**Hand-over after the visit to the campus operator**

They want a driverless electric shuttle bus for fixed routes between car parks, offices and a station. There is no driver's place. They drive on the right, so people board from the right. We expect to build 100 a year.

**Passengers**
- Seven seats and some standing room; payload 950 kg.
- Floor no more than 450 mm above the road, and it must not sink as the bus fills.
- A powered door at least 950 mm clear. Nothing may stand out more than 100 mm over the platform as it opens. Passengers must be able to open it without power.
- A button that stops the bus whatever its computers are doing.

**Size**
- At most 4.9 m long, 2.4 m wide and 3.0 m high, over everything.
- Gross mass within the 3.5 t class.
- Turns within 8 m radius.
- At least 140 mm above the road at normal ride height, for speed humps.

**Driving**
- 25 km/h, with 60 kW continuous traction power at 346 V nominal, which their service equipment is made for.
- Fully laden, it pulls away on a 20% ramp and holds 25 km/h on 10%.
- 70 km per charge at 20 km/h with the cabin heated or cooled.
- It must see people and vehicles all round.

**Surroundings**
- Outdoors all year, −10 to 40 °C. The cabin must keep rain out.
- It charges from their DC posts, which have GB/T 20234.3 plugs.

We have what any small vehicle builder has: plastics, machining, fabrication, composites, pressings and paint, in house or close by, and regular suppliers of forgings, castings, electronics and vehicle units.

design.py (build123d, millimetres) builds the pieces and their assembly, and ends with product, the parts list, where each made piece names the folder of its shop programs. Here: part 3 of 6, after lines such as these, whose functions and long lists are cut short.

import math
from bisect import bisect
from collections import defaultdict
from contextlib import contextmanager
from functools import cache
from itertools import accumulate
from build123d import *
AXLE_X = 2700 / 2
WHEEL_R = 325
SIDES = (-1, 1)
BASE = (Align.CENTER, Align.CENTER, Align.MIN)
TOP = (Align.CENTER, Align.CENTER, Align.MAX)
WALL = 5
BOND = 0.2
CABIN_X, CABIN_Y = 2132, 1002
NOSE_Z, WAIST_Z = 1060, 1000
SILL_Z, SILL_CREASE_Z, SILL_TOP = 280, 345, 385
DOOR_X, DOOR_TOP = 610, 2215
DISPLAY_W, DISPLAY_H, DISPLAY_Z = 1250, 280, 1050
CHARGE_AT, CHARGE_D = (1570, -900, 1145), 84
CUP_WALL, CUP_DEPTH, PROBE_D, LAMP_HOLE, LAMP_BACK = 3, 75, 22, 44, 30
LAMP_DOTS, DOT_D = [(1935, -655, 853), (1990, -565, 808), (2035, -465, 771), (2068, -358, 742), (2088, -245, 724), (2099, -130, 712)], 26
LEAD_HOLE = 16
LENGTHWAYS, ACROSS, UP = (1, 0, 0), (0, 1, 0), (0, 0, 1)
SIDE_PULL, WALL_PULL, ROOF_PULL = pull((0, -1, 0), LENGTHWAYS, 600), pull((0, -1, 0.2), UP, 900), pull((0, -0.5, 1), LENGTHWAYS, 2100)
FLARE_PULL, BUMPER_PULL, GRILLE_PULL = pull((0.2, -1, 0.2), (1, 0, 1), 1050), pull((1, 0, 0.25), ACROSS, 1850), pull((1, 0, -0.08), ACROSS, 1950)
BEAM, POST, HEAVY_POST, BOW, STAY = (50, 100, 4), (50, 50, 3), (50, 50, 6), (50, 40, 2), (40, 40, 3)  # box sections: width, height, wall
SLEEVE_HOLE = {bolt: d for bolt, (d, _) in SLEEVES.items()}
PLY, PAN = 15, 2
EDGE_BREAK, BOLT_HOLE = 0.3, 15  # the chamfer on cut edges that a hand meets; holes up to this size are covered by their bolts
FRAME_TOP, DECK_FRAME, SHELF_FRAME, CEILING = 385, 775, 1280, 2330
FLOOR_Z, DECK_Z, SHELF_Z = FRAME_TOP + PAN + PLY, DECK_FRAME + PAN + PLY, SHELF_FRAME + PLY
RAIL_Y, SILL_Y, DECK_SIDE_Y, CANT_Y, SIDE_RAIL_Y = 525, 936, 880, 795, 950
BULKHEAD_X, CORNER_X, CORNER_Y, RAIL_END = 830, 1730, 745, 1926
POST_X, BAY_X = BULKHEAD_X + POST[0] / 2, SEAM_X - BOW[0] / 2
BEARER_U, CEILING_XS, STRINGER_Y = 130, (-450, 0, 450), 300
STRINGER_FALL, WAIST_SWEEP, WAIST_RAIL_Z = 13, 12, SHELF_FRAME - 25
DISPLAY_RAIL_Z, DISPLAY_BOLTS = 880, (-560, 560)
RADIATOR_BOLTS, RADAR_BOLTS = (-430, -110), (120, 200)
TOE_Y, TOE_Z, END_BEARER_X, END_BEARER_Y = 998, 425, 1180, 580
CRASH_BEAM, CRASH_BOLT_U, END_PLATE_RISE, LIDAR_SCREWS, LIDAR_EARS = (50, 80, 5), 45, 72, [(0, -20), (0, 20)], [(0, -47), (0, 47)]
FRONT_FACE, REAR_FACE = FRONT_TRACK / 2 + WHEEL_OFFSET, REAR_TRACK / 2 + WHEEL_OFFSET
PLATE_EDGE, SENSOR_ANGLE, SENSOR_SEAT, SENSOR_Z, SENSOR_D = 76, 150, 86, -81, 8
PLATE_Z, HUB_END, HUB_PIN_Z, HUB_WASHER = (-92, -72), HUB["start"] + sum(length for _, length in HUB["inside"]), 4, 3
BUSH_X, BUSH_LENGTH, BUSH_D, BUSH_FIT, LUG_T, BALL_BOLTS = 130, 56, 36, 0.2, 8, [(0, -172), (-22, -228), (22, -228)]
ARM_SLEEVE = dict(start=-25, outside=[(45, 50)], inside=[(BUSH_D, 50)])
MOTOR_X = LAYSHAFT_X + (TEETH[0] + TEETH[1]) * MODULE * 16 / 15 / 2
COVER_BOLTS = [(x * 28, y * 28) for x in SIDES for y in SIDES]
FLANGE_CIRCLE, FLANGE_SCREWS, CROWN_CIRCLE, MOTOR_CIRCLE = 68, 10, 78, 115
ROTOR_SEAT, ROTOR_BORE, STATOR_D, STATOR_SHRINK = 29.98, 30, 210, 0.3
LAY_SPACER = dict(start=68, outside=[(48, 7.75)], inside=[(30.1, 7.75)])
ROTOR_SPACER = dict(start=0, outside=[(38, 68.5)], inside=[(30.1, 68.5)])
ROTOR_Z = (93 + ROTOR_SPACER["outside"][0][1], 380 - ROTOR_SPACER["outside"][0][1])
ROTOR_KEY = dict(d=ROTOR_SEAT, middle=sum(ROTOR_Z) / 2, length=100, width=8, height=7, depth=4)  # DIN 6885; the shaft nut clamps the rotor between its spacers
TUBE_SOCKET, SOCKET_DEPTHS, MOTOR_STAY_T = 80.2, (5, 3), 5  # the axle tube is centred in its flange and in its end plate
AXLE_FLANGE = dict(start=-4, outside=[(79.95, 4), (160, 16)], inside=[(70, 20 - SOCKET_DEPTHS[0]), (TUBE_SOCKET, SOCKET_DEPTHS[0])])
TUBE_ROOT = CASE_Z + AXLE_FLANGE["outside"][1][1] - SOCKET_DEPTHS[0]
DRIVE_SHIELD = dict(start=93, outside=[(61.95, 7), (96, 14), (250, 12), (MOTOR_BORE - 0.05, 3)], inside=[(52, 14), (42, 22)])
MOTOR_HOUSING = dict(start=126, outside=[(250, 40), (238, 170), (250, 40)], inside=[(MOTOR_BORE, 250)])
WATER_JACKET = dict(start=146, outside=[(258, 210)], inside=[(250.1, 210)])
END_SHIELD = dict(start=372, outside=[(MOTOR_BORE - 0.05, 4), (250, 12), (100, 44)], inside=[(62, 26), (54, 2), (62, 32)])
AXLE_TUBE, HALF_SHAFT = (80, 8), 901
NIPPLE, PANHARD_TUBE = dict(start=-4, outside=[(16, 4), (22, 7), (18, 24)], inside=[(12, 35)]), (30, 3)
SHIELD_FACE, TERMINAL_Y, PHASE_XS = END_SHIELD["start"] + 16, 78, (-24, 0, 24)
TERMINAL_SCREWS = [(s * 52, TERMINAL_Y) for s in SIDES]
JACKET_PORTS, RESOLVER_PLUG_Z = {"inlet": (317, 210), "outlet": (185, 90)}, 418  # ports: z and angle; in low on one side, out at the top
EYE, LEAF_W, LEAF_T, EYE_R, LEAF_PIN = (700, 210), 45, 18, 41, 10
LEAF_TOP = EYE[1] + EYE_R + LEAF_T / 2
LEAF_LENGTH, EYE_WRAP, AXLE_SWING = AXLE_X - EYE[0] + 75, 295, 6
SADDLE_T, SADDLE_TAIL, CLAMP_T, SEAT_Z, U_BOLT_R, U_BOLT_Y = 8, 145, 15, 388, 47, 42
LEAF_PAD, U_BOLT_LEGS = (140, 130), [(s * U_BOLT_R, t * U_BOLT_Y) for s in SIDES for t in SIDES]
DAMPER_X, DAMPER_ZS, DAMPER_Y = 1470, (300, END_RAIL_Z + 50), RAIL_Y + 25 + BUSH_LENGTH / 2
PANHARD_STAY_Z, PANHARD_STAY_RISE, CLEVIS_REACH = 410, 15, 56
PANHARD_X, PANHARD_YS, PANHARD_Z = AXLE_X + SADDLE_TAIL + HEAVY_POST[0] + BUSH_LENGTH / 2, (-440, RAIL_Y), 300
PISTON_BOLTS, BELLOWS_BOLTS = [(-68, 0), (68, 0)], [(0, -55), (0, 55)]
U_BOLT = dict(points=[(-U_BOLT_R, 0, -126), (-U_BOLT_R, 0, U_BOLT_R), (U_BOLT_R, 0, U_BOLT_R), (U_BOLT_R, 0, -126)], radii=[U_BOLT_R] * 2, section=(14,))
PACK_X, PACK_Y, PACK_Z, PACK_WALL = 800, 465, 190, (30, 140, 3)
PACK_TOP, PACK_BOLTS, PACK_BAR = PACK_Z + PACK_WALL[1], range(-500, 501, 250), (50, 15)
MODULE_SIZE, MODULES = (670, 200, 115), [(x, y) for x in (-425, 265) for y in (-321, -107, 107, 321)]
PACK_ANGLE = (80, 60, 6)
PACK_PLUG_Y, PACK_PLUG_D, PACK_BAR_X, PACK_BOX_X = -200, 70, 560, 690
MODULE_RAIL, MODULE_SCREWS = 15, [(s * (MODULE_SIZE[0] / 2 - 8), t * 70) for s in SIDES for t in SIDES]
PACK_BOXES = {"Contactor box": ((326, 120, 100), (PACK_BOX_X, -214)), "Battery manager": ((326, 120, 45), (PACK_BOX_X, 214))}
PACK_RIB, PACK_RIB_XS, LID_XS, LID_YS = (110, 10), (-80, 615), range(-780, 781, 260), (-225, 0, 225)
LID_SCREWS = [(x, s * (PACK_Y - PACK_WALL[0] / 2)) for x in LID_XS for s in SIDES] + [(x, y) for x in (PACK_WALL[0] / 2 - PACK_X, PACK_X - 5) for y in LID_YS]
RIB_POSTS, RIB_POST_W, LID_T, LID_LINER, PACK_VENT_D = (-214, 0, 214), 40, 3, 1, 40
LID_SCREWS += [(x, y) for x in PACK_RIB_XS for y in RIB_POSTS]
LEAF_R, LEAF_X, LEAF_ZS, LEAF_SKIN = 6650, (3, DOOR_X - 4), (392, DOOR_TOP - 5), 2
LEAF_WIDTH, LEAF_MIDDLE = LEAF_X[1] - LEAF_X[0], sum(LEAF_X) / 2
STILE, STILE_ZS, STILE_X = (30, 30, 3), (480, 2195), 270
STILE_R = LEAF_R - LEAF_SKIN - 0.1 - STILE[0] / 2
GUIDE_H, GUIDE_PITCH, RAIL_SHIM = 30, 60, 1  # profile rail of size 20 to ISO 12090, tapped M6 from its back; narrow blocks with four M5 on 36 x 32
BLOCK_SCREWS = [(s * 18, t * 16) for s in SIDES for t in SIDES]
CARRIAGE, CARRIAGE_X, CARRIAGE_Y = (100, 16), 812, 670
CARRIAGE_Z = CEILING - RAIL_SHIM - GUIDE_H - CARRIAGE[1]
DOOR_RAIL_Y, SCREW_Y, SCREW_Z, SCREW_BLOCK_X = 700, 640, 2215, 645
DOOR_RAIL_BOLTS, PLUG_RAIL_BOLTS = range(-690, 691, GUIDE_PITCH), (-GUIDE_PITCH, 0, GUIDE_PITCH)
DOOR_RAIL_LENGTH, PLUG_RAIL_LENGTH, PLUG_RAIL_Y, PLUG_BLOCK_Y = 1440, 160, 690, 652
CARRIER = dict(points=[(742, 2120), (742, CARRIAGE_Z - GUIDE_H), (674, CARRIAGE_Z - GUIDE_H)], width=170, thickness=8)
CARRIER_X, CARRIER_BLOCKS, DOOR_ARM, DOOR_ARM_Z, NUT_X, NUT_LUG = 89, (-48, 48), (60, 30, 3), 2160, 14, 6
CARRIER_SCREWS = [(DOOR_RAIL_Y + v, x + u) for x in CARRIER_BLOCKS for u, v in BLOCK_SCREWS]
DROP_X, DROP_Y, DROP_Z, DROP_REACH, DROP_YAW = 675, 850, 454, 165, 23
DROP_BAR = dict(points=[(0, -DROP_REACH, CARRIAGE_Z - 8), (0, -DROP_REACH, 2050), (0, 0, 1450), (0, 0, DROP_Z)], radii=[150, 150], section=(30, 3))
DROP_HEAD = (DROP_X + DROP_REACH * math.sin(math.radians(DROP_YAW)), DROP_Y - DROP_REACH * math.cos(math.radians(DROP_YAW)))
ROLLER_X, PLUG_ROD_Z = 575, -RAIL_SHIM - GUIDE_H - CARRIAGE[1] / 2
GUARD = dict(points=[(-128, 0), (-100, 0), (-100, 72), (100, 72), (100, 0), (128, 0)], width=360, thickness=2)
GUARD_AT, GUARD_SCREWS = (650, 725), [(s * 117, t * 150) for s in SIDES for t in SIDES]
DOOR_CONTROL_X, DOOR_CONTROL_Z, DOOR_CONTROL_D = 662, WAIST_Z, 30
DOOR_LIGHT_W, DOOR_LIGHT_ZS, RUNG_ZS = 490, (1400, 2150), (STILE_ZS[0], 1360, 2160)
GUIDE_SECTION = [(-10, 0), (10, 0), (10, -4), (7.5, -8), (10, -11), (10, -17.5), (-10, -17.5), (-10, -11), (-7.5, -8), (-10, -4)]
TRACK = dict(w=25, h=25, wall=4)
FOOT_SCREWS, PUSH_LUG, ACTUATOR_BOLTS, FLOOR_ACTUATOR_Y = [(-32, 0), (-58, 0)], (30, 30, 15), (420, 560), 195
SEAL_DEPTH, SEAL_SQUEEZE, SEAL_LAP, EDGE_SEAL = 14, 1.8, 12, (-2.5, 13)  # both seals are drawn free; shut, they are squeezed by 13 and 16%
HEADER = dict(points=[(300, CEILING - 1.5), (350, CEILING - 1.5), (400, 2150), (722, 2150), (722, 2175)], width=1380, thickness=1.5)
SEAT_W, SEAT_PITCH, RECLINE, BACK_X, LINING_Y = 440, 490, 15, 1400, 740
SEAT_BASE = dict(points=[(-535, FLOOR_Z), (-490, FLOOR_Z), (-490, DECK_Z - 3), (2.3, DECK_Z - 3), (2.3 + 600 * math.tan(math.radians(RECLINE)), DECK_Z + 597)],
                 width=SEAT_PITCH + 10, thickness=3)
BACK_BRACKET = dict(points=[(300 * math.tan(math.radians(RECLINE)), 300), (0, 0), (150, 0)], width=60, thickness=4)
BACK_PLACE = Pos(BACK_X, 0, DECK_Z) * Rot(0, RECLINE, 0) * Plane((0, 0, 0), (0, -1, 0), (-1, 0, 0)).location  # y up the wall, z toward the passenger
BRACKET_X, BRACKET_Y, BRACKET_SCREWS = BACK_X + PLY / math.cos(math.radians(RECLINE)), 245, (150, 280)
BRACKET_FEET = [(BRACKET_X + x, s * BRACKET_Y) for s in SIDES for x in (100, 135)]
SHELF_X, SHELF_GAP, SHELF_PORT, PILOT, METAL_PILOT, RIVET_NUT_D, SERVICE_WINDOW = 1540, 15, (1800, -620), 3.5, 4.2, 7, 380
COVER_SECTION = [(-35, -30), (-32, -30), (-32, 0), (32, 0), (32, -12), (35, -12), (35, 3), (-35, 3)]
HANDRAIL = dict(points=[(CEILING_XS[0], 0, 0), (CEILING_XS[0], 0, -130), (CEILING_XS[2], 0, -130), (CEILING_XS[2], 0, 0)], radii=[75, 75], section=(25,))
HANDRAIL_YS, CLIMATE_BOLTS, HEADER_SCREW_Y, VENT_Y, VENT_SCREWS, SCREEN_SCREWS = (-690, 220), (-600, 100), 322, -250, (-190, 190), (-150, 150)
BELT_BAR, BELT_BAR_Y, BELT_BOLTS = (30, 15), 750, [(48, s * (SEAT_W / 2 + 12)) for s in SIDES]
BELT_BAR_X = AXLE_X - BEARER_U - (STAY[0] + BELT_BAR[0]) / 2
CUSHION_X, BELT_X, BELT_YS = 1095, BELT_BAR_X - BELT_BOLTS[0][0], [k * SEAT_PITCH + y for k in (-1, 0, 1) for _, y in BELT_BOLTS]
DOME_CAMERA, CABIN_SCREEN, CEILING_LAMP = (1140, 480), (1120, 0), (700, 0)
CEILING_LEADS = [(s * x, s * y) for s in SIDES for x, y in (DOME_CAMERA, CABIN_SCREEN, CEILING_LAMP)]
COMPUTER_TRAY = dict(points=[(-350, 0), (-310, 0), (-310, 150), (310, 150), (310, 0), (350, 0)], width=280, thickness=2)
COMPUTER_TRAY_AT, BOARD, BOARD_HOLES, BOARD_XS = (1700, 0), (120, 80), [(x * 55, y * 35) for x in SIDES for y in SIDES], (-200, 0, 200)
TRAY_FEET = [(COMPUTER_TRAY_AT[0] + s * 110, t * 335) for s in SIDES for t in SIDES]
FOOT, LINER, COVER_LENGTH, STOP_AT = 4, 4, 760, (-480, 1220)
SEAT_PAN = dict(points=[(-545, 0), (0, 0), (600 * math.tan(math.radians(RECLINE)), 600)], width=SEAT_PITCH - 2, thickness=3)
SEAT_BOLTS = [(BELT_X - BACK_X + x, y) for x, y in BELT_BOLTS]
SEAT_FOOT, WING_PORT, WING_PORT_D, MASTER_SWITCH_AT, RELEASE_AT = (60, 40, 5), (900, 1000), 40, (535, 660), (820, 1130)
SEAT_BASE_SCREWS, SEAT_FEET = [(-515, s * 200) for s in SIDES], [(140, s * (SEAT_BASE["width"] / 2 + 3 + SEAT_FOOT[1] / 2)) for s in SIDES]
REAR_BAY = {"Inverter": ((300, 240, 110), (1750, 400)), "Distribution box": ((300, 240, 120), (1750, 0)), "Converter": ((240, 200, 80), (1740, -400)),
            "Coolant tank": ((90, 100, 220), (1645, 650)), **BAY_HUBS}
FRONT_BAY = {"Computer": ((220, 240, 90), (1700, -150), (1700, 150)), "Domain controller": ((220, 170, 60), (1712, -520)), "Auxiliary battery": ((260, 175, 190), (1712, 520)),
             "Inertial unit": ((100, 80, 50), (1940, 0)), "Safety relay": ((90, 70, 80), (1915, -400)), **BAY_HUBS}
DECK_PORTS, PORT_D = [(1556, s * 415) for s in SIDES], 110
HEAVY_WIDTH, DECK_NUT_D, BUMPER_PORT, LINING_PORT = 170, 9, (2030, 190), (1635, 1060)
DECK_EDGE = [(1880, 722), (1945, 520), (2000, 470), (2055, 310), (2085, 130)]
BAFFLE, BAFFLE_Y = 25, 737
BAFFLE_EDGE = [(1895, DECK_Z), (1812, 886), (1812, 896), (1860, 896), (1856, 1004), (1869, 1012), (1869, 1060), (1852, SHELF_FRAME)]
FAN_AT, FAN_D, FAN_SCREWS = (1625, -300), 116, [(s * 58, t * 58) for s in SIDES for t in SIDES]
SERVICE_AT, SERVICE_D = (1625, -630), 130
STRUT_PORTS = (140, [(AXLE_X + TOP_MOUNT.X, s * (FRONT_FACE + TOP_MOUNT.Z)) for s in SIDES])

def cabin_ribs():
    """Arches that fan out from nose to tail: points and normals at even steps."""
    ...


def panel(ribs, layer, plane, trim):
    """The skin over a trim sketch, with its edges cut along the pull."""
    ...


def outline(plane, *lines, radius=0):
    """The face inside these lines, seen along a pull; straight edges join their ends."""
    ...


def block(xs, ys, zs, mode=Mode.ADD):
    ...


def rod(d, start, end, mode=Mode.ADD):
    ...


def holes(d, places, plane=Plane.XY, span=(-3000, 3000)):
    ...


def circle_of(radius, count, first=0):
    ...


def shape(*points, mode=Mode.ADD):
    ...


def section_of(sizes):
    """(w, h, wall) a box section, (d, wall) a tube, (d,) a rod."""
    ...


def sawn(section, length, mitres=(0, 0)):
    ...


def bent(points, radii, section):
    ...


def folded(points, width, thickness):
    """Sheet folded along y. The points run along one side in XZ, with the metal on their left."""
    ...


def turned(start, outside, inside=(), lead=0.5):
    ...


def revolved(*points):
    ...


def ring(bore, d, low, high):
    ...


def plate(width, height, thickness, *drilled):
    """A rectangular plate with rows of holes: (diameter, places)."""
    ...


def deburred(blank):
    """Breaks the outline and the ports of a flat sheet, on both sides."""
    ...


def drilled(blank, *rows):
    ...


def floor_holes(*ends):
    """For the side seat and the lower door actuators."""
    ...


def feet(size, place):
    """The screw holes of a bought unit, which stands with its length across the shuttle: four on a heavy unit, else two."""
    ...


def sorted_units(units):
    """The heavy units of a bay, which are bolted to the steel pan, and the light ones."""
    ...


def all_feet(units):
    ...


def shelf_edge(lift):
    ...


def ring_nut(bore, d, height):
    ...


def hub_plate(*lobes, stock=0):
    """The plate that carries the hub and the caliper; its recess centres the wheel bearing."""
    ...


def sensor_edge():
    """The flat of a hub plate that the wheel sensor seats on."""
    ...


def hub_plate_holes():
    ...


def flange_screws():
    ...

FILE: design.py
def make_lay_spacer():
    return turned(**LAY_SPACER)


def make_rotor_spacer():
    return turned(**ROTOR_SPACER)


def make_axle_flange():
    return drilled(turned(**AXLE_FLANGE), (13, flange_screws()))


def make_axle_tube():
    return sawn(AXLE_TUBE, REAR_FACE + PLATE_Z[0] + SOCKET_DEPTHS[1] - TUBE_ROOT)


def axle_end_blank(stock=0):
    return hub_plate((-45, PLATE_EDGE), *sensor_edge(), (-70, -50), (-45, -PLATE_EDGE), stock=stock)


def make_axle_end():
    with BuildPart() as part:
        add(axle_end_blank())
        hub_plate_holes()
        holes(TUBE_SOCKET, [(0, 0)], span=(PLATE_Z[0], PLATE_Z[0] + SOCKET_DEPTHS[1]))
    return part.part


def stay_screws():
    """The two screws of the end shield that lie toward the axle, from the axle's centre."""
    return [(MOTOR_X + x, y) for x, y in circle_of(MOTOR_CIRCLE, 6, 30)[2:4]]


def make_motor_stay():
    """Holds the motor's outer end to the axle tube, against bumps and its own torque."""
    half = [(-56, 30), (-30, 56), (110, 74), (140, 74)]
    return drilled(board(MOTOR_STAY_T, *half, *[(x, -y) for x, y in half[::-1]]), (AXLE_TUBE[0] + 0.3, [(0, 0)]), (9, stay_screws()))


def make_drive_shield():
    return drilled(turned(**DRIVE_SHIELD), (9, COVER_BOLTS), (9, circle_of(MOTOR_CIRCLE, 6, 30)))


def make_motor_housing():
    ends = (MOTOR_HOUSING["start"], MOTOR_HOUSING["start"] + MOTOR_HOUSING["inside"][0][1])
    return drilled(turned(**MOTOR_HOUSING), *((d, circle_of(MOTOR_CIRCLE, 6, 30), Plane.XY, (z - depth, z + depth)) for z in ends for d, depth in ((8, 18), (6.8, 23))))


def jacket_port(which):
    z, angle = JACKET_PORTS[which]
    return Rot(0, 0, angle) * Pos(WATER_JACKET["outside"][0][0] / 2, 0, z) * Rot(0, 90, 0)


def make_water_jacket():
    return drilled(turned(**WATER_JACKET), *((16, [(0, 0)], Plane(jacket_port(which)), (-20, 20)) for which in JACKET_PORTS))


def make_hose_nipple():
    return turned(**NIPPLE)


def make_end_shield():
    return drilled(turned(**END_SHIELD), (9, circle_of(MOTOR_CIRCLE, 6, 30)), (16, [(x, TERMINAL_Y) for x in PHASE_XS]), (6, TERMINAL_SCREWS),
                   (8, COVER_BOLTS, Plane.XY, (415, 440)), (6.8, COVER_BOLTS, Plane.XY, (410, 440)), (8, [(0, RESOLVER_PLUG_Z)], Plane.YZ, (-60, 0)))


def make_stator():
    low, high = ROTOR_Z
    return revolved((70, low), (74, low), (74, low - 26), (98, low - 26), (98, low), (STATOR_D / 2, low), (STATOR_D / 2, high), (98, high), (98, high + 30), (74, high + 30),
                    (74, high), (70, high))


def make_rotor():
    with BuildPart() as part:
        add(turned(ROTOR_Z[0], [(138.6, ROTOR_Z[1] - ROTOR_Z[0])], [(ROTOR_BORE, ROTOR_Z[1] - ROTOR_Z[0])]))
        block((0, ROTOR_BORE / 2 + 3.3), (-ROTOR_KEY["width"] / 2, ROTOR_KEY["width"] / 2), ROTOR_Z, Mode.SUBTRACT)
        holes(16, circle_of(38, 8, 22.5))
    return part.part


def make_shaft_nut():
    return ring_nut(20, 32, 8)


def make_terminal_box():
    """The phases and the thermistor leads come through the end shield, and are joined under its lid."""
    with BuildPart() as part:
        add(plate(120, 46, FOOT, (6.6, [(x, 0) for x, _ in TERMINAL_SCREWS])))
        Box(88, 46, 38, align=BASE)
        for x in PHASE_XS:
            rod(20, (x, 0, 38), (x, 0, 50))
    return part.part


def make_saddle_cheek():
    low, high = LEAF_TOP + SADDLE_T - WHEEL_R, SEAT_Z - SADDLE_T - WHEEL_R
    with BuildPart() as part:
        with BuildSketch():
            shape((-60, low), (SADDLE_TAIL, low), (SADDLE_TAIL, 0), (60, high - 14), (55, high), (-55, high), (-60, high - 14))
        extrude(amount=SADDLE_T)
        holes(AXLE_TUBE[0] + 0.3, [(0, 0)])
        holes(SLEEVE_HOLE[14], [(DAMPER_X - AXLE_X, DAMPER_ZS[0] - WHEEL_R)])
    return part.part

def make_leaf_pad():
    """Its tail ties the saddle's cheeks together against the Panhard rod's thrust."""
    x, y = (size / 2 for size in LEAF_PAD)
    half = [(-x, y), (x, y), (x + 15, BEAM[0] / 2), (SADDLE_TAIL, BEAM[0] / 2)]
    return drilled(board(SADDLE_T, *half, *[(u, -v) for u, v in half[::-1]]), (15, U_BOLT_LEGS), (LEAF_PIN, [(0, 0)]))


def make_clamp_plate():
    return plate(*LEAF_PAD, CLAMP_T, (15, U_BOLT_LEGS), (LEAF_PIN + 0.2, [(0, 0)]))


def make_spring_seat():
    return plate(170, 66, SADDLE_T, (10, PISTON_BOLTS))


def make_panhard_bracket():
    return drilled(sawn(HEAVY_POST, RAIL_Y + PANHARD_YS[0] + 60), (SLEEVE_HOLE[14], [(0, 30)], Plane.YZ))


def make_clevis_block():
    return sawn(HEAVY_POST, BUSH_LENGTH)


def make_clevis_cheek():
    half = [(-22, 22), (CLEVIS_REACH - 30, 32), (CLEVIS_REACH + 32, 32)]
    return drilled(board(SADDLE_T, *half, *[(x, -y) for x, y in half[::-1]]), (14.5, [(0, 0)]))


def make_panhard_rod():
    return sawn(PANHARD_TUBE, PANHARD_YS[1] - PANHARD_YS[0] - ARM_SLEEVE["outside"][0][0])


def make_guide_leaf():
    with BuildPart() as part:
        with BuildLine(Plane.XZ) as line:
            Line((LEAF_LENGTH, EYE_R), (0, EYE_R))
            CenterArc((0, 0), EYE_R, 90, EYE_WRAP)
        with BuildSketch(Plane((LEAF_LENGTH, 0, EYE_R), UP, LENGTHWAYS)):
            Rectangle(LEAF_T, LEAF_W)
        sweep(path=line.wire())
        holes(LEAF_PIN + 0.2, [(AXLE_X - EYE[0], 0)])
    return part.part


def make_leaf_pin():
    """The centre pin, which sets the axle's place on the leaf."""
    return turned(0, [(LEAF_PIN, 40)], lead=1)


def make_leaf_bush():
    return turned(-BEAM[0] / 2, [(30, 2.5), (2 * EYE_R - LEAF_T + 2 * BUSH_FIT, LEAF_W), (30, 2.5)], [(14.1, BEAM[0])])


def make_u_bolt():
    return bent(**U_BOLT)


def make_spring_piston():
    with BuildPart() as part:
        add(plate(164, 50, 6, (11, PISTON_BOLTS)))
        add(revolved((0, 0), (48, 0), (44, 30), (44, 130), (50, 150), (0, 155)))
    return part.part


def make_spring_bellows():
    with BuildPart() as part:
        add(revolved((0, 0), (72, 0), (82, -16), (82, -150), (70, -168), (52, -166), (44.2, -140), (47, -140), (55, -161), (68, -163), (78, -148), (78, -18), (0, -18)))
        holes(10, BELLOWS_BOLTS, span=(-15, 0))
    return part.part


def damper_eye(z):
    rod(40, (0, -18, z), (0, 18, z))
    holes(20.1, [(0, z)], Plane.XZ)


def make_damper_sleeve():
    """The steel core of an eye's bush, which the bolt clamps."""
    collar = BUSH_LENGTH / 2 - 18.05
    return turned(-BUSH_LENGTH / 2, [(24, collar), (20, 36.1), (24, collar)], [(14.1, BUSH_LENGTH)])


def make_damper_tube():
    with BuildPart() as part:
        rod(22, (0, 0, 10), (0, 0, 40))
        add(turned(32, [(46, 240)]))
        damper_eye(0)
        holes(16.1, [(0, 0)], span=(50, 300))
    return part.part


def make_damper_rod():
    with BuildPart() as part:
        rod(16, (0, 0, 150), (0, 0, DAMPER_ZS[1] - DAMPER_ZS[0] - 10))
        damper_eye(DAMPER_ZS[1] - DAMPER_ZS[0])
    return part.part


# ---------------------------------------------------------------- traction battery
def pack_floor_blank():
    return plate(2 * PACK_X, 2 * PACK_Y, 5)


def make_pack_floor():
    return deburred(pack_floor_blank())


def make_pack_lid():
    return plate(2 * PACK_X, 2 * PACK_Y, LID_T, (5.5, LID_SCREWS))


def make_lid_liner():
    """Insulates the lid from the links between the modules."""
    with BuildPart() as part:
        add(plate(2 * (PACK_X - PACK_WALL[0] - 2), 2 * (PACK_Y - PACK_WALL[0] - 2), LID_LINER))
        with Locations([(x, y) for x in PACK_RIB_XS for y in RIB_POSTS]):
            Box(PACK_RIB[1] + 4, RIB_POST_W + 4, 10, mode=Mode.SUBTRACT)
    return part.part


def make_pack_rib():
    """Its posts carry the lid; the links pass between them."""
    height, thickness = PACK_RIB
    top = PACK_WALL[1] - height / 2
    with BuildPart() as part:
        add(plate(2 * (PACK_Y - PACK_WALL[0]), height, thickness))
        for y in RIB_POSTS:
            block((y - RIB_POST_W / 2, y + RIB_POST_W / 2), (0, top), (0, thickness))
        holes(METAL_PILOT, [(y, thickness / 2) for y in RIB_POSTS], Plane.XZ.offset(-top), (0, 18))
    return part.part


def make_pack_vent():
    return turned(-14, [(PACK_VENT_D, 14), (54, 12)])


def make_pack_side():
    return drilled(sawn(PACK_WALL, 2 * PACK_X), (METAL_PILOT, [(0, PACK_X + x) for x in LID_XS], Plane.XZ, (-100, 0)))


def make_pack_front():
    half = PACK_Y - PACK_WALL[0]
    return drilled(sawn(PACK_WALL, 2 * half), (METAL_PILOT, [(0, half + y) for y in LID_YS], Plane.XZ, (-100, 0)))


def make_pack_plug_wall():
    wall = plate(2 * (PACK_Y - PACK_WALL[0]), PACK_WALL[1], 10, (PACK_PLUG_D + 0.2, [(PACK_PLUG_Y, -25)]), (PACK_VENT_D + 0.2, [(-PACK_PLUG_Y, -25)]))
    return drilled(wall, (METAL_PILOT, [(y, 5) for y in LID_YS], Plane.XZ.offset(-PACK_WALL[1] / 2), (0, 18)))


def make_pack_flange():
    width, height, wall = PACK_ANGLE
    with BuildPart() as part:
        with BuildSketch():
            shape((0, 0), (width, 0), (width, wall), (wall, wall), (wall, height), (0, height))
        extrude(amount=2 * PACK_BAR_X)
        holes(13.5, [(RAIL_Y - PACK_Y, PACK_BAR_X + x) for x in PACK_BOLTS], Plane.XZ)
    return part.part


def flat_bar(section, length):
    with BuildPart() as part:
        Box(*section, length, align=BASE)
    return part.part


def make_pack_bar():
    return drilled(flat_bar(PACK_BAR, 2 * PACK_BAR_X), (12, [(0, PACK_BAR_X + x) for x in PACK_BOLTS], Plane.XZ))


def make_cell_module():
    length, width, height = MODULE_SIZE
    with BuildPart() as part:
        Box(length, width, height - 8, align=BASE)
        with Locations((0, 0, height - 8)), GridLocations(53, 0, 12, 1):
            Box(49, width - 40, 8, align=BASE)
        with GridLocations(length, 0, 2, 1):
            Box(2 * MODULE_RAIL + 4, width, MODULE_RAIL, align=BASE, mode=Mode.SUBTRACT)
        holes(6.6, MODULE_SCREWS)
    return part.part


def module_screws():
    return [(x + u, y + v) for x, y in MODULES for u, v in MODULE_SCREWS]


def make_module_rail():
    half = PACK_Y - PACK_WALL[0]
    return drilled(flat_bar((MODULE_RAIL, MODULE_RAIL), 2 * half), (6, {(0, half + y) for _, y in module_screws()}, Plane.XZ))


def pack_box(size):
    length, width, height = size
    with BuildPart() as part:
        add(plate(width, length + 48, FOOT, (6.6, feet(size, (0, 0)))))
        Box(width, length, height, align=BASE)
    return part.part


def make_pack_plug():
    return turned(-25, [(PACK_PLUG_D, 25), (86, 6), (76, 20)])


def make_contactor_box():
    return pack_box(PACK_BOXES["Contactor box"][0])


def make_battery_manager():
    return pack_box(PACK_BOXES["Battery manager"][0])


# ---------------------------------------------------------------- sliding plug door
def leaf_angle(z):
    return math.degrees(math.asin((z - WAIST_Z) / LEAF_R))


def leaf_place(z, radius):
    """A place on a door leaf: x outward, y up the leaf."""
    return Pos(0, CABIN_Y - LEAF_R, WAIST_Z) * Rot(leaf_angle(z), 0, 0) * Plane((0, radius, 0), ACROSS, LENGTHWAYS).location


def curved(section, radius, zs):
    """A section swept up the curve of the door."""
    with BuildPart() as part:
        revolve((leaf_place(zs[0], radius) * Rot(90, 0, 0) * section).faces(), Axis((0, CABIN_Y - LEAF_R, WAIST_Z), LENGTHWAYS), leaf_angle(zs[1]) - leaf_angle(zs[0]))
    return part.part


def make_door_skin():
    with BuildPart() as part:
        add(curved(oblong(LEAF_SKIN, LEAF_WIDTH), LEAF_R - LEAF_SKIN / 2, LEAF_ZS))
        add(curved(oblong(20, DOOR_LIGHT_W), LEAF_R, DOOR_LIGHT_ZS), mode=Mode.SUBTRACT)
        chamfer(part.faces().sort_by(SortBy.AREA)[-2:].edges(), EDGE_BREAK)
    return part.part


def oblong(width, height):
    with BuildSketch(mode=Mode.PRIVATE) as sketch:
        Rectangle(width, height)
    return sketch.sketch


def make_door_pane():
    return curved(oblong(WALL, LEAF_WIDTH), LEAF_R + BOND + WALL / 2, (1335, LEAF_ZS[1]))


def make_door_stile():
    return curved(section_of(STILE), STILE_R, STILE_ZS)


def make_door_rung():
    return sawn(STILE, 2 * STILE_X - STILE[1])


def make_door_track():
    with BuildPart() as part:
        with BuildSketch():
            Rectangle(TRACK["w"], TRACK["h"], align=(Align.CENTER, Align.MIN))
            with Locations((0, TRACK["wall"])):
                Rectangle(TRACK["w"] - 2 * TRACK["wall"], TRACK["h"], align=(Align.CENTER, Align.MIN), mode=Mode.SUBTRACT)
        extrude(amount=STILE_X + STILE[1] / 2, both=True)
    return part.part


def make_edge_seal():
    return curved(oblong(16, EDGE_SEAL[1] - EDGE_SEAL[0]), LEAF_R - LEAF_SKIN - 8, (LEAF_ZS[0] + SEAL_LAP + 1, LEAF_ZS[1] - SEAL_LAP - 3))


def make_portal_seal():
    """One closed frame: its foot lies behind the door surround, and the leaves plug in against its lip."""
    back = LEAF_R - LEAF_SKIN + SEAL_SQUEEZE - SEAL_DEPTH
    with BuildPart() as part:
        add(curved(oblong(10, 2 * DOOR_X + 40), back + 5, (SILL_TOP, DOOR_TOP + 20)))
        add(curved(oblong(SEAL_DEPTH - 2, 2 * LEAF_X[1]), back + 1 + SEAL_DEPTH / 2, LEAF_ZS))
        add(curved(oblong(60, 2 * (LEAF_X[1] - SEAL_LAP)), LEAF_R, (LEAF_ZS[0] + SEAL_LAP, LEAF_ZS[1] - SEAL_LAP)), mode=Mode.SUBTRACT)
    return part.part


def make_push_lug():
    return plate(*PUSH_LUG, (8, [(0, 0)]))


def make_door_release():
    with BuildPart() as part:
        Box(70, 90, 25, align=BASE)
        block((-30, 30), (-7, 7), (25, 50))
    return part.part


def guide_rail(length, screws):
    with BuildPart() as part:
        with BuildSketch(Plane.YZ):
            shape(*GUIDE_SECTION)
        extrude(amount=length / 2, both=True)
        holes(6, [(x, 0) for x in screws], span=(-11, 0))
    return part.part


def make_plug_rail():
    return guide_rail(PLUG_RAIL_LENGTH, PLUG_RAIL_BOLTS)


def make_rail_shim():
    """Picked from a set, to bring the two plug rails into one plane."""
    return plate(PLUG_RAIL_LENGTH, 24, RAIL_SHIM, (6.6, [(x, 0) for x in PLUG_RAIL_BOLTS]))


def make_door_rail():
    return guide_rail(DOOR_RAIL_LENGTH, DOOR_RAIL_BOLTS)


def make_guide_block():
    with BuildPart() as part:
        block((-38.5, 38.5), (-22, 22), (-GUIDE_H, -4.6))
        with BuildSketch(Plane.YZ):
            shape(*[(y + math.copysign(0.04, y), z - 0.04 * (z < -12)) for y, z in GUIDE_SECTION])
        extrude(amount=40, both=True, mode=Mode.SUBTRACT)
        holes(5, BLOCK_SCREWS, span=(-GUIDE_H, 8 - GUIDE_H))
    return part.part


def plug_block_screws():
    return [(x + v, PLUG_BLOCK_Y + u) for x in CEILING_XS[::2] for u, v in BLOCK_SCREWS]


def make_carriage_beam():
    spots = lambda places: [(y - CARRIAGE_Y, CARRIAGE_X + x) for x, y in places]
    bearings = [(s * SCREW_BLOCK_X, SCREW_Y + t * 11) for s in SIDES for t in SIDES]
    heads = [(s * (DROP_HEAD[0] - u), DROP_HEAD[1]) for s in SIDES for u, _ in FOOT_SCREWS]
    rows = (5.5, plug_block_screws()), (6.6, bearings + [(x, DOOR_RAIL_Y) for x in DOOR_RAIL_BOLTS]), (8, heads)
    return drilled(flat_bar(CARRIAGE, 2 * CARRIAGE_X), *((d, spots(places), Plane.XZ) for d, places in rows),
                   (8, [(0, CARRIAGE_X)], Plane.YZ, (-60, -32)), (6.8, [(0, CARRIAGE_X)], Plane.YZ, (-60, -27)))


def make_door_screw():
    return turned(-SCREW_BLOCK_X - 10, [(10, 20), (12, 2 * SCREW_BLOCK_X - 20), (10, 45)])


def screw_block(motor):
    with BuildPart() as part:
        block((-9.95, 10), (-18, 18), (-18, CARRIAGE_Z - SCREW_Z))
        if motor:
            add(Rot(0, 90, 0) * turned(10, [(56, 60), (62, 100), (44, 22)]))
        rod(10.05, (-10, 0, 0), (36, 0, 0), Mode.SUBTRACT)
        holes(6, [(0, s * 11) for s in SIDES], span=(CARRIAGE_Z - SCREW_Z - 16, 100))
    return part.part


def make_door_motor():
    return screw_block(True)


def make_screw_bearing():
    return screw_block(False)


def make_door_nut():
    return drilled(turned(0, [(46, 8), (24, 30)], [(12.1, 38)]), (5.5, [(0, s * 17) for s in SIDES]))


def make_door_carrier():
    """Spans the two guide blocks of one leaf."""
    return drilled(folded(**CARRIER), (5.5, CARRIER_SCREWS))


def make_door_arm():
    """A box from the carrier to the meeting stile; it takes the leaf's overhang in torsion."""
    radius, rise = STILE_R - STILE[0] / 2, DOOR_ARM_Z - WAIST_Z
    reach = CABIN_Y - LEAF_R + math.sqrt(radius ** 2 - rise ** 2) - CARRIER["points"][0][0]
    return sawn(DOOR_ARM, reach - 0.07, (0, -math.degrees(math.asin(rise / radius))))


def make_nut_lug():
    """Carries the ball nut, and braces the carrier's corner."""
    y, z = (v - CARRIER["thickness"] for v in CARRIER["points"][1])
    with BuildPart() as part:
        add(board(NUT_LUG, (SCREW_Y - 28, SCREW_Z - 28), (y, SCREW_Z - 28), (y, z - 14), (y - 14, z), (SCREW_Y - 28, z)))
        holes(15, [(SCREW_Y, SCREW_Z)])
        block((SCREW_Y - 40, SCREW_Y), (SCREW_Z - 7.5, SCREW_Z + 7.5), (0, NUT_LUG), Mode.SUBTRACT)
        holes(5, [(SCREW_Y, SCREW_Z + s * 17) for s in SIDES])
    return part.part


def make_drop_bar():
    return bent(**DROP_BAR)


def roller_y():
    return (leaf_place(STILE_ZS[0], STILE_R) * Pos(0, -16, 0)).position.Y


def make_drop_bar_foot():
    return drilled(board(8, (-72, -20), (18, -20), (18, 20), (-72, 20)), (9, FOOT_SCREWS))


def make_roller_arm():
    x, y = ROLLER_X - DROP_X, roller_y() - DROP_Y
    with BuildPart() as part:
        with BuildSketch() as sketch:
            shape((18, -20), (18, 20), (x + 16, 20), (x + 12, y + 7), (x - 12, y + 7), (x - 20, -20))
            fillet(sketch.vertices(), 6)
        extrude(amount=8)
        holes(6, [(x, y)])
        holes(8, FOOT_SCREWS)
    return part.part


def make_door_roller():
    return turned(-8, [(6, 8), (12, 14), (16, 8)], lead=0.8)


def make_plug_actuator():
    with BuildPart() as part:
        block((-25, 25), (400, 580), (-60, 0))
        rod(42, (46, 400, -30), (46, 520, -30))
        block((0, 46), (400, 425), (-50, -10))
        rod(16.1, (0, 440, PLUG_ROD_Z), (0, 600, PLUG_ROD_Z), Mode.SUBTRACT)
        holes(6, [(0, y) for y in ACTUATOR_BOLTS], span=(-14, 0))
    return part.part


def make_plug_rod():
    return turned(450, [(16, CARRIAGE_Y - CARRIAGE[0] / 2 - 450), (8, 14)])


def make_door_header():
    return drilled(folded(**HEADER), (5.5, [(HEADER_SCREW_Y, x) for x in CEILING_XS]))


def make_actuator_guard():
    """Covers a floor actuator, its rod and the roller arm; the drop bar moves in its notch."""
    with BuildPart() as part:
        add(folded(**GUARD))
        with BuildSketch(), Locations((0, GUARD["width"] / 2)):
            RectangleRounded(96, 2 * (GUARD_AT[1] + GUARD["width"] / 2 - DROP_Y + 40), 10)
        extrude(amount=100, mode=Mode.SUBTRACT)
        holes(5.5, GUARD_SCREWS)
    return part.part


def make_guard_end():
    x, z = (v + GUARD["thickness"] for v in GUARD["points"][3])
    return board(GUARD["thickness"], (-x, 0), (x, 0), (x, z), (-x, z))


def make_door_button():
    return turned(-14, [(DOOR_CONTROL_D - 0.2, 20), (50, 6), (36, 2)], lead=1)


def make_inside_button():
    return turned(0, [(60, 22), (36, 3)], lead=1)


def make_outside_release():
    with BuildPart() as part:
        add(turned(-14, [(DOOR_CONTROL_D - 0.2, 20), (50, 6)], lead=1))
        block((-22, 22), (-5, 5), (12, 24))
    return part.part


def make_door_tread():
    return flat_bar((BEAM[0], PLY), 2 * DOOR_X)


# ---------------------------------------------------------------- floor, trim and seats
def board(thickness, *points):
    with BuildPart() as part:
        with BuildSketch() as sketch:
            shape(*points)
            fillet(sketch.vertices(), 6)
        extrude(amount=thickness)
    return part.part


def make_floor_board():
    y = SILL_Y - BEAM[0] / 2
    return drilled(board(PLY, (0, -y), (BULKHEAD_X - 3, -y), (BULKHEAD_X - 3, y), (0, y)), *floor_holes(1), (PILOT, [(GUARD_AT[0] + u, GUARD_AT[1] + v) for u, v in GUARD_SCREWS]))


def deck(thickness, *rows):
    half = [(BULKHEAD_X, 900), (CORNER_X - 30, 900), (CORNER_X - 30, DECK_EDGE[0][1]), *DECK_EDGE]
    return drilled(board(thickness, *half, *[(x, -y) for x, y in half[::-1]]), (PORT_D, DECK_PORTS), (WING_PORT_D, [(BUMPER_PORT[0], s * BUMPER_PORT[1]) for s in SIDES]),
                   (11, [(BELT_BAR_X, y) for y in BELT_YS]), *rows)


def rear_pan_blank():
    return deck(PAN, (DECK_NUT_D, all_feet(sorted_units(REAR_BAY)[0])))


def make_rear_deck_pan():
    return deburred(rear_pan_blank())


def front_pan_blank():
    return deck(PAN, STRUT_PORTS, (DECK_NUT_D, all_feet(sorted_units(FRONT_BAY)[0])))


def make_front_deck_pan():
    return deburred(front_pan_blank())


def make_rear_deck():
    heavy, light = map(all_feet, sorted_units(REAR_BAY))
    return deck(PLY, (6.6, heavy), (PILOT, light + BRACKET_FEET))


def make_front_deck():
    heavy, light = map(all_feet, sorted_units(FRONT_BAY))
    return deck(PLY, STRUT_PORTS, (6.6, heavy), (PILOT, light + BRACKET_FEET + TRAY_FEET))


def make_side_lining():
    """Runs on to the end hoop, and walls the equipment bay off from the wheel well."""
    x, z = CORNER_X - BOW[0] / 2 - 1, WAIST_RAIL_Z - 28
    return drilled(board(12, (BULKHEAD_X, DECK_Z), (x, DECK_Z), (x, z), (1500, z), (1500, SHELF_FRAME), (BULKHEAD_X, SHELF_FRAME)), (PORT_D, [LINING_PORT]))


def make_corner_baffle():
    """Closed-cell foam from the end hoop to the skin."""
    x = CORNER_X + BOW[0] / 2
    with BuildPart() as part:
        with BuildSketch():
            shape((x, SHELF_FRAME), (x, DECK_Z), *BAFFLE_EDGE)
        extrude(amount=BAFFLE)
    return part.part


def make_back_wall():
    """Behind each seat, which comes out with two screws, a window opens on the equipment bay."""
    with BuildPart() as part:
        add(board(PLY, (-LINING_Y, 4), (LINING_Y, 4), (LINING_Y, 504), (-LINING_Y, 504)))
        holes(PILOT, [(s * BRACKET_Y, v) for s in SIDES for v in BRACKET_SCREWS])
        with BuildSketch(), Locations((0, 244)), GridLocations(SEAT_PITCH, 0, 3, 1):
            RectangleRounded(SERVICE_WINDOW, SERVICE_WINDOW, 30)
        extrude(amount=PLY, mode=Mode.SUBTRACT)
    return part.part


def make_back_bracket():
    with BuildPart() as part:
        add(folded(**BACK_BRACKET))
        holes(5.5, [(x - BRACKET_X, 0) for x, _ in BRACKET_FEET[:2]], span=(-1, 5))
        holes(5.5, [(0, v) for v in BRACKET_SCREWS], Plane(Pos(-BRACKET_X, 0, -DECK_Z) * BACK_PLACE), (-30, 0))
    return part.part


def make_shelf_half():
    edge = [tuple(p)[:2] for p in shelf_edge(-SHELF_GAP)]
    with BuildPart() as part:
        with BuildSketch() as sketch:
            add(outline(Plane.XY, edge, [(SHELF_X, 0)], [(SHELF_X, -LINING_Y)], [(edge[0][0], -LINING_Y)]))
            shape((CORNER_X - 45, -1000), (CORNER_X + 30, -1000), (CORNER_X + 30, -CORNER_Y + 24), (CORNER_X - 45, -CORNER_Y + 24), mode=Mode.SUBTRACT)
            fillet(sketch.vertices().filter_by_position(Axis.Y, -LINING_Y - 1, -700), 6)
        extrude(amount=PLY)
        holes(PORT_D, [SHELF_PORT])
        holes(FAN_D + 2, [FAN_AT])
        holes(PILOT, [(FAN_AT[0] + u, FAN_AT[1] + v) for u, v in FAN_SCREWS])
        holes(SERVICE_D, [SERVICE_AT])
    return part.part


def make_wall_lining():
    return drilled(board(LINER, (-BAY_X + 2, FLOOR_Z), (BAY_X - 2, FLOOR_Z), (BAY_X - 2, SHELF_Z), (-BAY_X + 2, SHELF_Z)), (LEAD_HOLE, [STOP_AT]))


def make_headliner():
    half = [(BAY_X + 5, 298), (BAY_X + 5, 600), (1200, 600), (1200, -640), (BAY_X + 5, -760)]
    with BuildPart() as part:
        add(board(LINER, *half, *[(-x, y) for x, y in half[::-1]]))
        holes(LEAD_HOLE, CEILING_LEADS + [(x, y) for x in CEILING_XS[::2] for y in CLIMATE_BOLTS])
        holes(27, [(x, y) for x in CEILING_XS[::2] for y in HANDRAIL_YS])
        holes(5.5, [(x, VENT_Y + y) for x in CEILING_XS for y in VENT_SCREWS] + [(t * END_BEARER_X, y) for t in SIDES for y in SCREEN_SCREWS])
        with BuildSketch(), Locations([(x / 2, VENT_Y) for x in CEILING_XS[::2]]):
            RectangleRounded(400, 440, 20)
        extrude(amount=LINER, mode=Mode.SUBTRACT)
    return part.part


def make_vent_panel():
    """Return and supply grilles; it comes off for the climate unit's filter, fan and compressor."""
    with BuildPart() as part:
        add(plate(940, 480, LINER, (5.5, [(x, y) for x in CEILING_XS for y in VENT_SCREWS])))
        with BuildSketch(), Locations([(x / 2, 0) for x in CEILING_XS[::2]]), GridLocations(0, 30, 1, 12):
            SlotOverall(300, 12)
        extrude(amount=LINER, mode=Mode.SUBTRACT)
    return part.part


def make_pillar_cover():
    with BuildPart() as part:
        with BuildSketch():
            shape(*COVER_SECTION)
        extrude(amount=COVER_LENGTH)
    return part.part


def make_seat_cushion():
    with BuildPart() as part:
        with BuildSketch() as sketch:
            shape((-235, -SEAT_W / 2), (100, -SEAT_W / 2), (235, -190), (235, 190), (100, SEAT_W / 2), (-235, SEAT_W / 2))
            fillet(sketch.vertices(), 60)
        extrude(amount=95, taper=5)
        fillet(part.edges().group_by(Axis.Z)[-1], 35)
    return part.part


def make_seat_back():
    with BuildPart() as part:
        with BuildSketch() as sketch:
            shape((-SEAT_W / 2, 0), (SEAT_W / 2, 0), (SEAT_W / 2, 500), (140, 720), (-140, 720), (-SEAT_W / 2, 500))
            fillet(sketch.vertices(), 60)
        extrude(amount=85, taper=5)
        fillet(part.edges().group_by(Axis.Z)[-1], 35)
    return part.part


def make_seat_pan():
    return drilled(folded(**SEAT_PAN), (11, SEAT_BOLTS))


def make_seat_base():
    return drilled(folded(**SEAT_BASE), (11, SEAT_BOLTS), (11, SEAT_BASE_SCREWS))


def make_seat_cheek():
    return board(3, (-486, FLOOR_Z), (190, FLOOR_Z), (190, DECK_Z), (34 + 560 * math.tan(math.radians(RECLINE)), DECK_Z + 557),
                 (2.3 + 560 * math.tan(math.radians(RECLINE)), DECK_Z + 557),
                 (2.3 + 14 * math.tan(math.radians(RECLINE)), DECK_Z + 11), (20, DECK_Z - 20), (-20, DECK_Z - 3), (-486, DECK_Z - 3))


def make_seat_foot():
    return plate(*SEAT_FOOT, (11, [(0, 0)]))


def make_seat_belt():
    with BuildPart() as part:
        add(folded([(-SEAT_W / 2 - 4, 5), (-SEAT_W / 2 + 2, 95), (SEAT_W / 2 - 2, 95), (SEAT_W / 2 + 4, 5)], 47, 1.5), rotation=(0, 0, 90))
        block((-28, 28), (-40, 40), (95, 112))
        for x, y in BELT_BOLTS:
            block((-30, 30), (y - 10, y + 10), (0, 50))
            block((0, x + 12), (y - 10, y + 10), (0, FOOT))
        holes(11, BELT_BOLTS)
    return part.part


def make_handrail():
    return drilled(bent(**HANDRAIL), *((d, [(x, 0) for x in CEILING_XS[::2]], Plane.XY, (-depth, 0)) for d, depth in ((6, 18), (5, 22))))


# ---------------------------------------------------------------- electrics and sensors
def make_cased_unit(size):
    """A bought unit in a finned case, with a foot and a keyed socket toward the cabin."""
    length, width, height = size
    with BuildPart() as part:
        add(plate(width, length + 48, FOOT, (6.6, feet(size, (0, 0)))))
        with BuildSketch():
            RectangleRounded(width, length, 10)
        extrude(amount=height - 6)
        with Locations((0, 0, height - 6)), GridLocations(0, 24, 1, int(length / 24) - 1):
            Box(width - 24, 4, 6, align=BASE)
        block((-width / 2 - 14, 0), (-length / 3, length / 3), (10, min(height - 10, 60)))
    return part.part


def make_barrel_unit(size):
    """A bought pump or tank, lying on its foot."""
    length, width, height = size
    with BuildPart() as part:
        add(plate(width, length + 48, FOOT, (6.6, feet(size, (0, 0)))))
        add(Pos(0, 0, height - width / 2 + 4) * Rot(90, 0, 0) * turned(-length / 2, [(width - 8, length)], lead=10))
        block((-20, 20), (-length / 3, length / 3), (0, height - width / 2))
        block((-width / 2 - 14, 0), (-length / 3, length / 3), (10, 50))
    return part.part


def make_coolant_tank():
    size = REAR_BAY["Coolant tank"][0]
    with BuildPart() as part:
        add(make_barrel_unit(size))
        add(turned(size[2] - 10, [(36, 18), (48, 14)]))
    return part.part


def grommet(d, length):
    return turned(-length - 4, [(d + 0.8, length + 4), (d + 10, 3)], [(d - 6, length + 7)])


def make_deck_grommet():
    return grommet(PORT_D, PLY + PAN)


def make_wing_grommet():
    return grommet(WING_PORT_D, PAN)


def make_bumper_grommet():
    return grommet(WING_PORT_D, PLY + PAN)


def make_bay_fan():
    """The left one blows cabin air into the equipment bay, the right one draws it out."""
    with BuildPart() as part:
        add(plate(136, 136, FOOT, (5.5, FAN_SCREWS)))
        with BuildSketch():
            with GridLocations(0, 9, 1, 11):
                Rectangle(FAN_D, 6)
            Circle(FAN_D / 2 - 5, mode=Mode.INTERSECT)
        extrude(amount=FOOT, mode=Mode.SUBTRACT)
        add(ring(FAN_D - 6, FAN_D, -38, 0))
        Cylinder(22, 34, align=TOP)
    return part.part


def make_service_cover():
    """The one at the right rear lies over the coolant tank's cap."""
    return turned(-PLY, [(SERVICE_D, PLY), (SERVICE_D + 20, 4)], [(SERVICE_D - 6, PLY)])


def make_master_switch():
    with BuildPart() as part:
        Box(50, 50, 25, align=BASE)
        block((-20, 20), (-5, 5), (25, 42))
    return part.part


def make_computer_tray():
    return drilled(folded(**COMPUTER_TRAY), (5.5, [(y, COMPUTER_TRAY_AT[0] - x) for x, y in TRAY_FEET]), (4.2, [(x + u, v) for x in BOARD_XS for u, v in BOARD_HOLES]))


def make_control_board():
    return plate(*BOARD, 1.6, (3.2, BOARD_HOLES))


def make_climate_unit():
    with BuildPart() as part:
        block((-480, 480), (-630, 130), (0, 40))
        block((-420, 420), (-520, 130), (40, 150))
        holes(6, [(x, y) for x in CEILING_XS[::2] for y in CLIMATE_BOLTS], span=(0, 14))
    return part.part


def make_radiator():
    with BuildPart() as part:
        block((-20, 20), (-480, -60), (-200, 0))
        rod(190, (-20, -270, -102), (-75, -270, -102))
        holes(8, [(0, y) for y in RADIATOR_BOLTS], span=(-15, 0))
    return part.part


def make_radar():
    with BuildPart() as part:
        block((-20, 110), (95, 225), (-15, 0))
        block((80, 110), (95, 225), (-150, 0))
        holes(8, [(0, y) for y in RADAR_BOLTS])
    return part.part


def make_lidar():
    with BuildPart() as part:
        add(turned(0, [(80, 22), (76, 38), (80, 14)], lead=1))
        add(plate(30, 108, FOOT, (5.5, LIDAR_EARS)))
    return part.part


def make_corner_lidar():
    """Its optics stand in the flare's opening, close behind the filter glass."""
    with BuildPart() as part:
        block((-8, 28), (-35, 35), (0, 90))
        block((28, 35), (-26, 26), (20, 70))
        holes(5, LIDAR_SCREWS, span=(0, 10))
    return part.part


def make_side_display():
    with BuildPart() as part:
        block((-DISPLAY_W / 2, DISPLAY_W / 2), (-38, 22), (0, 300))
        holes(8, [(x, 0) for x in DISPLAY_BOLTS], span=(0, 15))
    return part.part

def make_display_glass():
    with BuildSketch() as trim:
        with Locations((0, DISPLAY_Z)):
            RectangleRounded(DISPLAY_W, DISPLAY_H, 6)
    return panel(cabin_ribs, (BOND, BOND + 3), SIDE_PULL, trim)


def screen(width, height):
    with BuildPart() as part:
        with BuildSketch(Plane.XZ):
            shape((-35, 0), (35, 0), (5, height), (-25, height))
        extrude(amount=width / 2, both=True)
    return part.part


def make_end_display():
    return screen(640, 130)


def make_cabin_display():
    reach = CABIN_SCREEN[0] - END_BEARER_X
    with BuildPart() as part:
        add(screen(420, 240))
        block((reach - 15, 0), (-180, 180), (0, FOOT))
        holes(5.5, [(reach, y) for y in SCREEN_SCREWS])
    return part.part


def make_smart_camera():
    with BuildPart() as part:
        add(screen(70, 70))
        rod(22, (0, 0, 50), (34, 0, 50))
    return part.part


def make_standoff():
    return ring(3, 4.2, 0, 10)


def make_antenna():
    with BuildPart() as part:
        add(revolved((0, -14), (5, -14), (5, 0), (24, 0), (24, 5), (10, 9), (10, 92), (26, 104), (70, 118), (70, 126), (45, 143), (0, 150)))
        rod(8, (-14, 0, 110), (-66, 0, 20))
    return part.part


def make_puck_antenna():
    return revolved((0, -14), (5, -14), (5, 0), (24, 0), (22, 12), (0, 15))


def make_roof_pod():
    with BuildPart() as part:
        with BuildSketch():
            SlotOverall(130, 80)
        extrude(amount=44, taper=12)
        fillet(part.edges().group_by(Axis.Z)[-1], 18)
        Cylinder(5, 14, align=TOP)
    return part.part


def make_cup_lamp(d):
    """A round lamp in the floor of a bumper cup; its lens is slanted in its body, so that the beam is level."""
    with BuildPart() as part:
        add(turned(-LAMP_BACK, [(LAMP_HOLE - 0.2, LAMP_BACK), (d, 40)]))
        split(bisect_by=Plane((0, 0, 18), z_dir=BUMPER_PULL.to_local_coords(BUMPER_PULL.origin + LENGTHWAYS)), keep=Keep.BOTTOM)
    return part.part


def make_side_camera():
    with BuildPart() as part:
        with BuildSketch():
            SlotOverall(100, 40)
        extrude(amount=22, taper=12)
        fillet(part.edges().group_by(Axis.Z)[-1], 9)
        rod(20, (26, 0, 10), (26, 0, 26))
    return part.part


def dome(d, height):
    return revolved((0, 0), (d / 2, 0), (d / 2, height / 2), (d / 3, 0.9 * height), (0, height))


def make_end_camera():
    return dome(36, 22)


def make_dome_camera():
    return dome(90, 60)


def make_ceiling_lamp():
    return dome(150, 16)


def make_probe():
    return turned(-28, [(PROBE_D - 0.2, 28)])


def make_lamp_dot():
    return turned(-9, [(DOT_D - 0.2, 12)], lead=2)


def make_charge_inlet():
    """GB/T 20234.3 inlet under its sprung flap."""
    return turned(-60, [(CHARGE_D - 0.2, 71), (CHARGE_D + 20, 8)], lead=2)


def make_stop_button():
    with BuildPart() as part:
        Box(70, 70, 50, align=BASE)
        add(turned(50, [(22, 12), (40, 12)], lead=2))
    return part.part


def make_glass_hammer():
    with BuildPart() as part:
        Box(170, 30, 22, align=BASE)
        rod(20, (70, -38, 12), (70, 38, 12))
    return part.part


# ---------------------------------------------------------------- the assembly plan: where each copy stands, what holds it, and its way in
PLACES, BODIES, JOINS, ORDER = defaultdict(list), defaultdict(list), [], []
STATIONS, BENCHES, HANDFULS = [(Location(), "frame")], [ORDER], []
HAND = {-1: "left", 1: "right"}
OVERTURNED = Rot(180, 0, 0)


@contextmanager
def at(place=Location(), body=None):
    """Places and ways inside are taken from this place, and the copies belong to this body."""
    STATIONS.append((STATIONS[-1][0] * place, body or STATIONS[-1][1]))
    yield
    STATIONS.pop()


def step(labels, path):
    frame = STATIONS[-1][0]
    moves = [(frame * Pos(move)).position - frame.position for move in path]
    way = {"path": [listed(move) for move in moves]} if moves[1:] else {"from": listed(moves[0].normalized(), 6), "travel": round(moves[0].length)} if moves else {}
    BENCHES[-1].append({"put": labels, **way})


@contextmanager
def together(*path):
    """One step for several copies."""
    HANDFULS.append([])
    yield
    step(HANDFULS.pop(), path)


@contextmanager
def group(name, *path):
    """Built aside, then put in as one."""
    BENCHES.append([])
    yield
    steps = BENCHES.pop()
    BENCHES[-1].append({"group": name, "steps": steps})
    step(["@" + name], path)


# Joins. glue: panels, glass and boards lie on 3 of polyurethane, drawn 0.2 thick
# press on a bearing's outer ring in the drive axle is an H7 push fit; on wheel cap and service cover, their clips; on a standoff, its clinch; on a grommet, its lip
# press on a ball stud is its self-locking taper, drawn home by the nut
# Bolts are class 8.8, and 10.9 on axles and brakes. Those without a lock nut get threadlocker, and the drive axle's joint faces get sealant; neither is drawn
def latest(name):
    return f"{name}-{len(PLACES[name])}"


def put(name, place=Location(), *path, body=None, **joins):
    """One more copy. The path leads from its place outward."""
    PLACES[name].append(STATIONS[-1][0] * place)
    label = latest(name)
    BODIES[body or STATIONS[-1][1]].append(label)
    JOINS.extend([label, other, kind] for kind, others in joins.items() for other in ([others] if isinstance(others, str) else others))
    HANDFULS[-1].append(label) if HANDFULS else step([label], path)
    return label


def poured(name, place, **joins):
    label = put(name, place, **joins)
    BENCHES[-1][-1]["in_place"] = "poured"
    return label


def fasten(name, face=Location(), spots=((0, 0),), grip=0, then=()):
    """Screws or nuts on a face; with a grip, bolts that have a lock nut behind it. then: their further way out."""
    size = name.split()[-1].split("x")
    with at(face):
        with together((0, 0, (int(size[1]) if size[1:] else 28) + 2), *then):
            for spot in spots:
                put(name, Pos(*spot))
        if grip:
            fasten("Nut " + size[0], Pos(0, 0, -grip) * OVERTURNED, [(u, -v) for u, v in spots], then=[(x, -y, z) for x, y, z in then])


def bearing(kind, place, travel, shaft, housing):
    """Both rings; shaft and housing are each a body and its copy."""
    with at(place), together((0, 0, travel)):
        return [put(f"{kind} bearing {which}", body=body, press=seat) for which, (body, seat) in (("inner", shaft), ("outer", housing))]


def listed(vector, digits=3):
    return [round(v, digits) + 0 for v in vector]


def facing(origin, x_dir, z_dir):
    return Plane(origin, x_dir, z_dir).location


def lengthways(x, y, z, sense=1):
    return facing((x, y, z), (0, sense, 0), (sense, 0, 0))


def across(x, y, z, sense=1):
    return facing((x, y, z), (-sense, 0, 0), (0, sense, 0))


def slanted(angle):
    return math.cos(math.radians(angle)), math.sin(math.radians(angle))


def copies(name, piece):
    return [place * piece for place in PLACES[name]]


def up(travel):
    return 0, 0, travel


def aft(travel):
    return travel, 0, 0


def aside(travel):
    return 0, travel, 0


MEMBERS = {}  # cage members by name, end and side


def sleeves(name, tubes, face, spots):
    """Pushed through from this face, and welded at both ends."""
    with at(face), together(up(-110)):
        for spot in spots:
            put(name, Pos(*spot), weld=tubes)


def rivet_nuts(bearer, x, ys):
    with at(Pos(x, 0, CEILING)), together(up(-50)):
        for y in ys:
            put("Rivet nut", Pos(0, y) * OVERTURNED, crimp=bearer)


def weld_clevis(eye, tube):
    """A second cheek for one eye of the Panhard rod, so that its bolt is held at both ends."""
    with at(eye):
        spacer = put("Clevis block", Pos(CLEVIS_REACH, 0, -BUSH_LENGTH / 2), up(50), weld=tube)
        put("Clevis cheek", Pos(0, 0, BUSH_LENGTH / 2), up(50), weld=spacer)
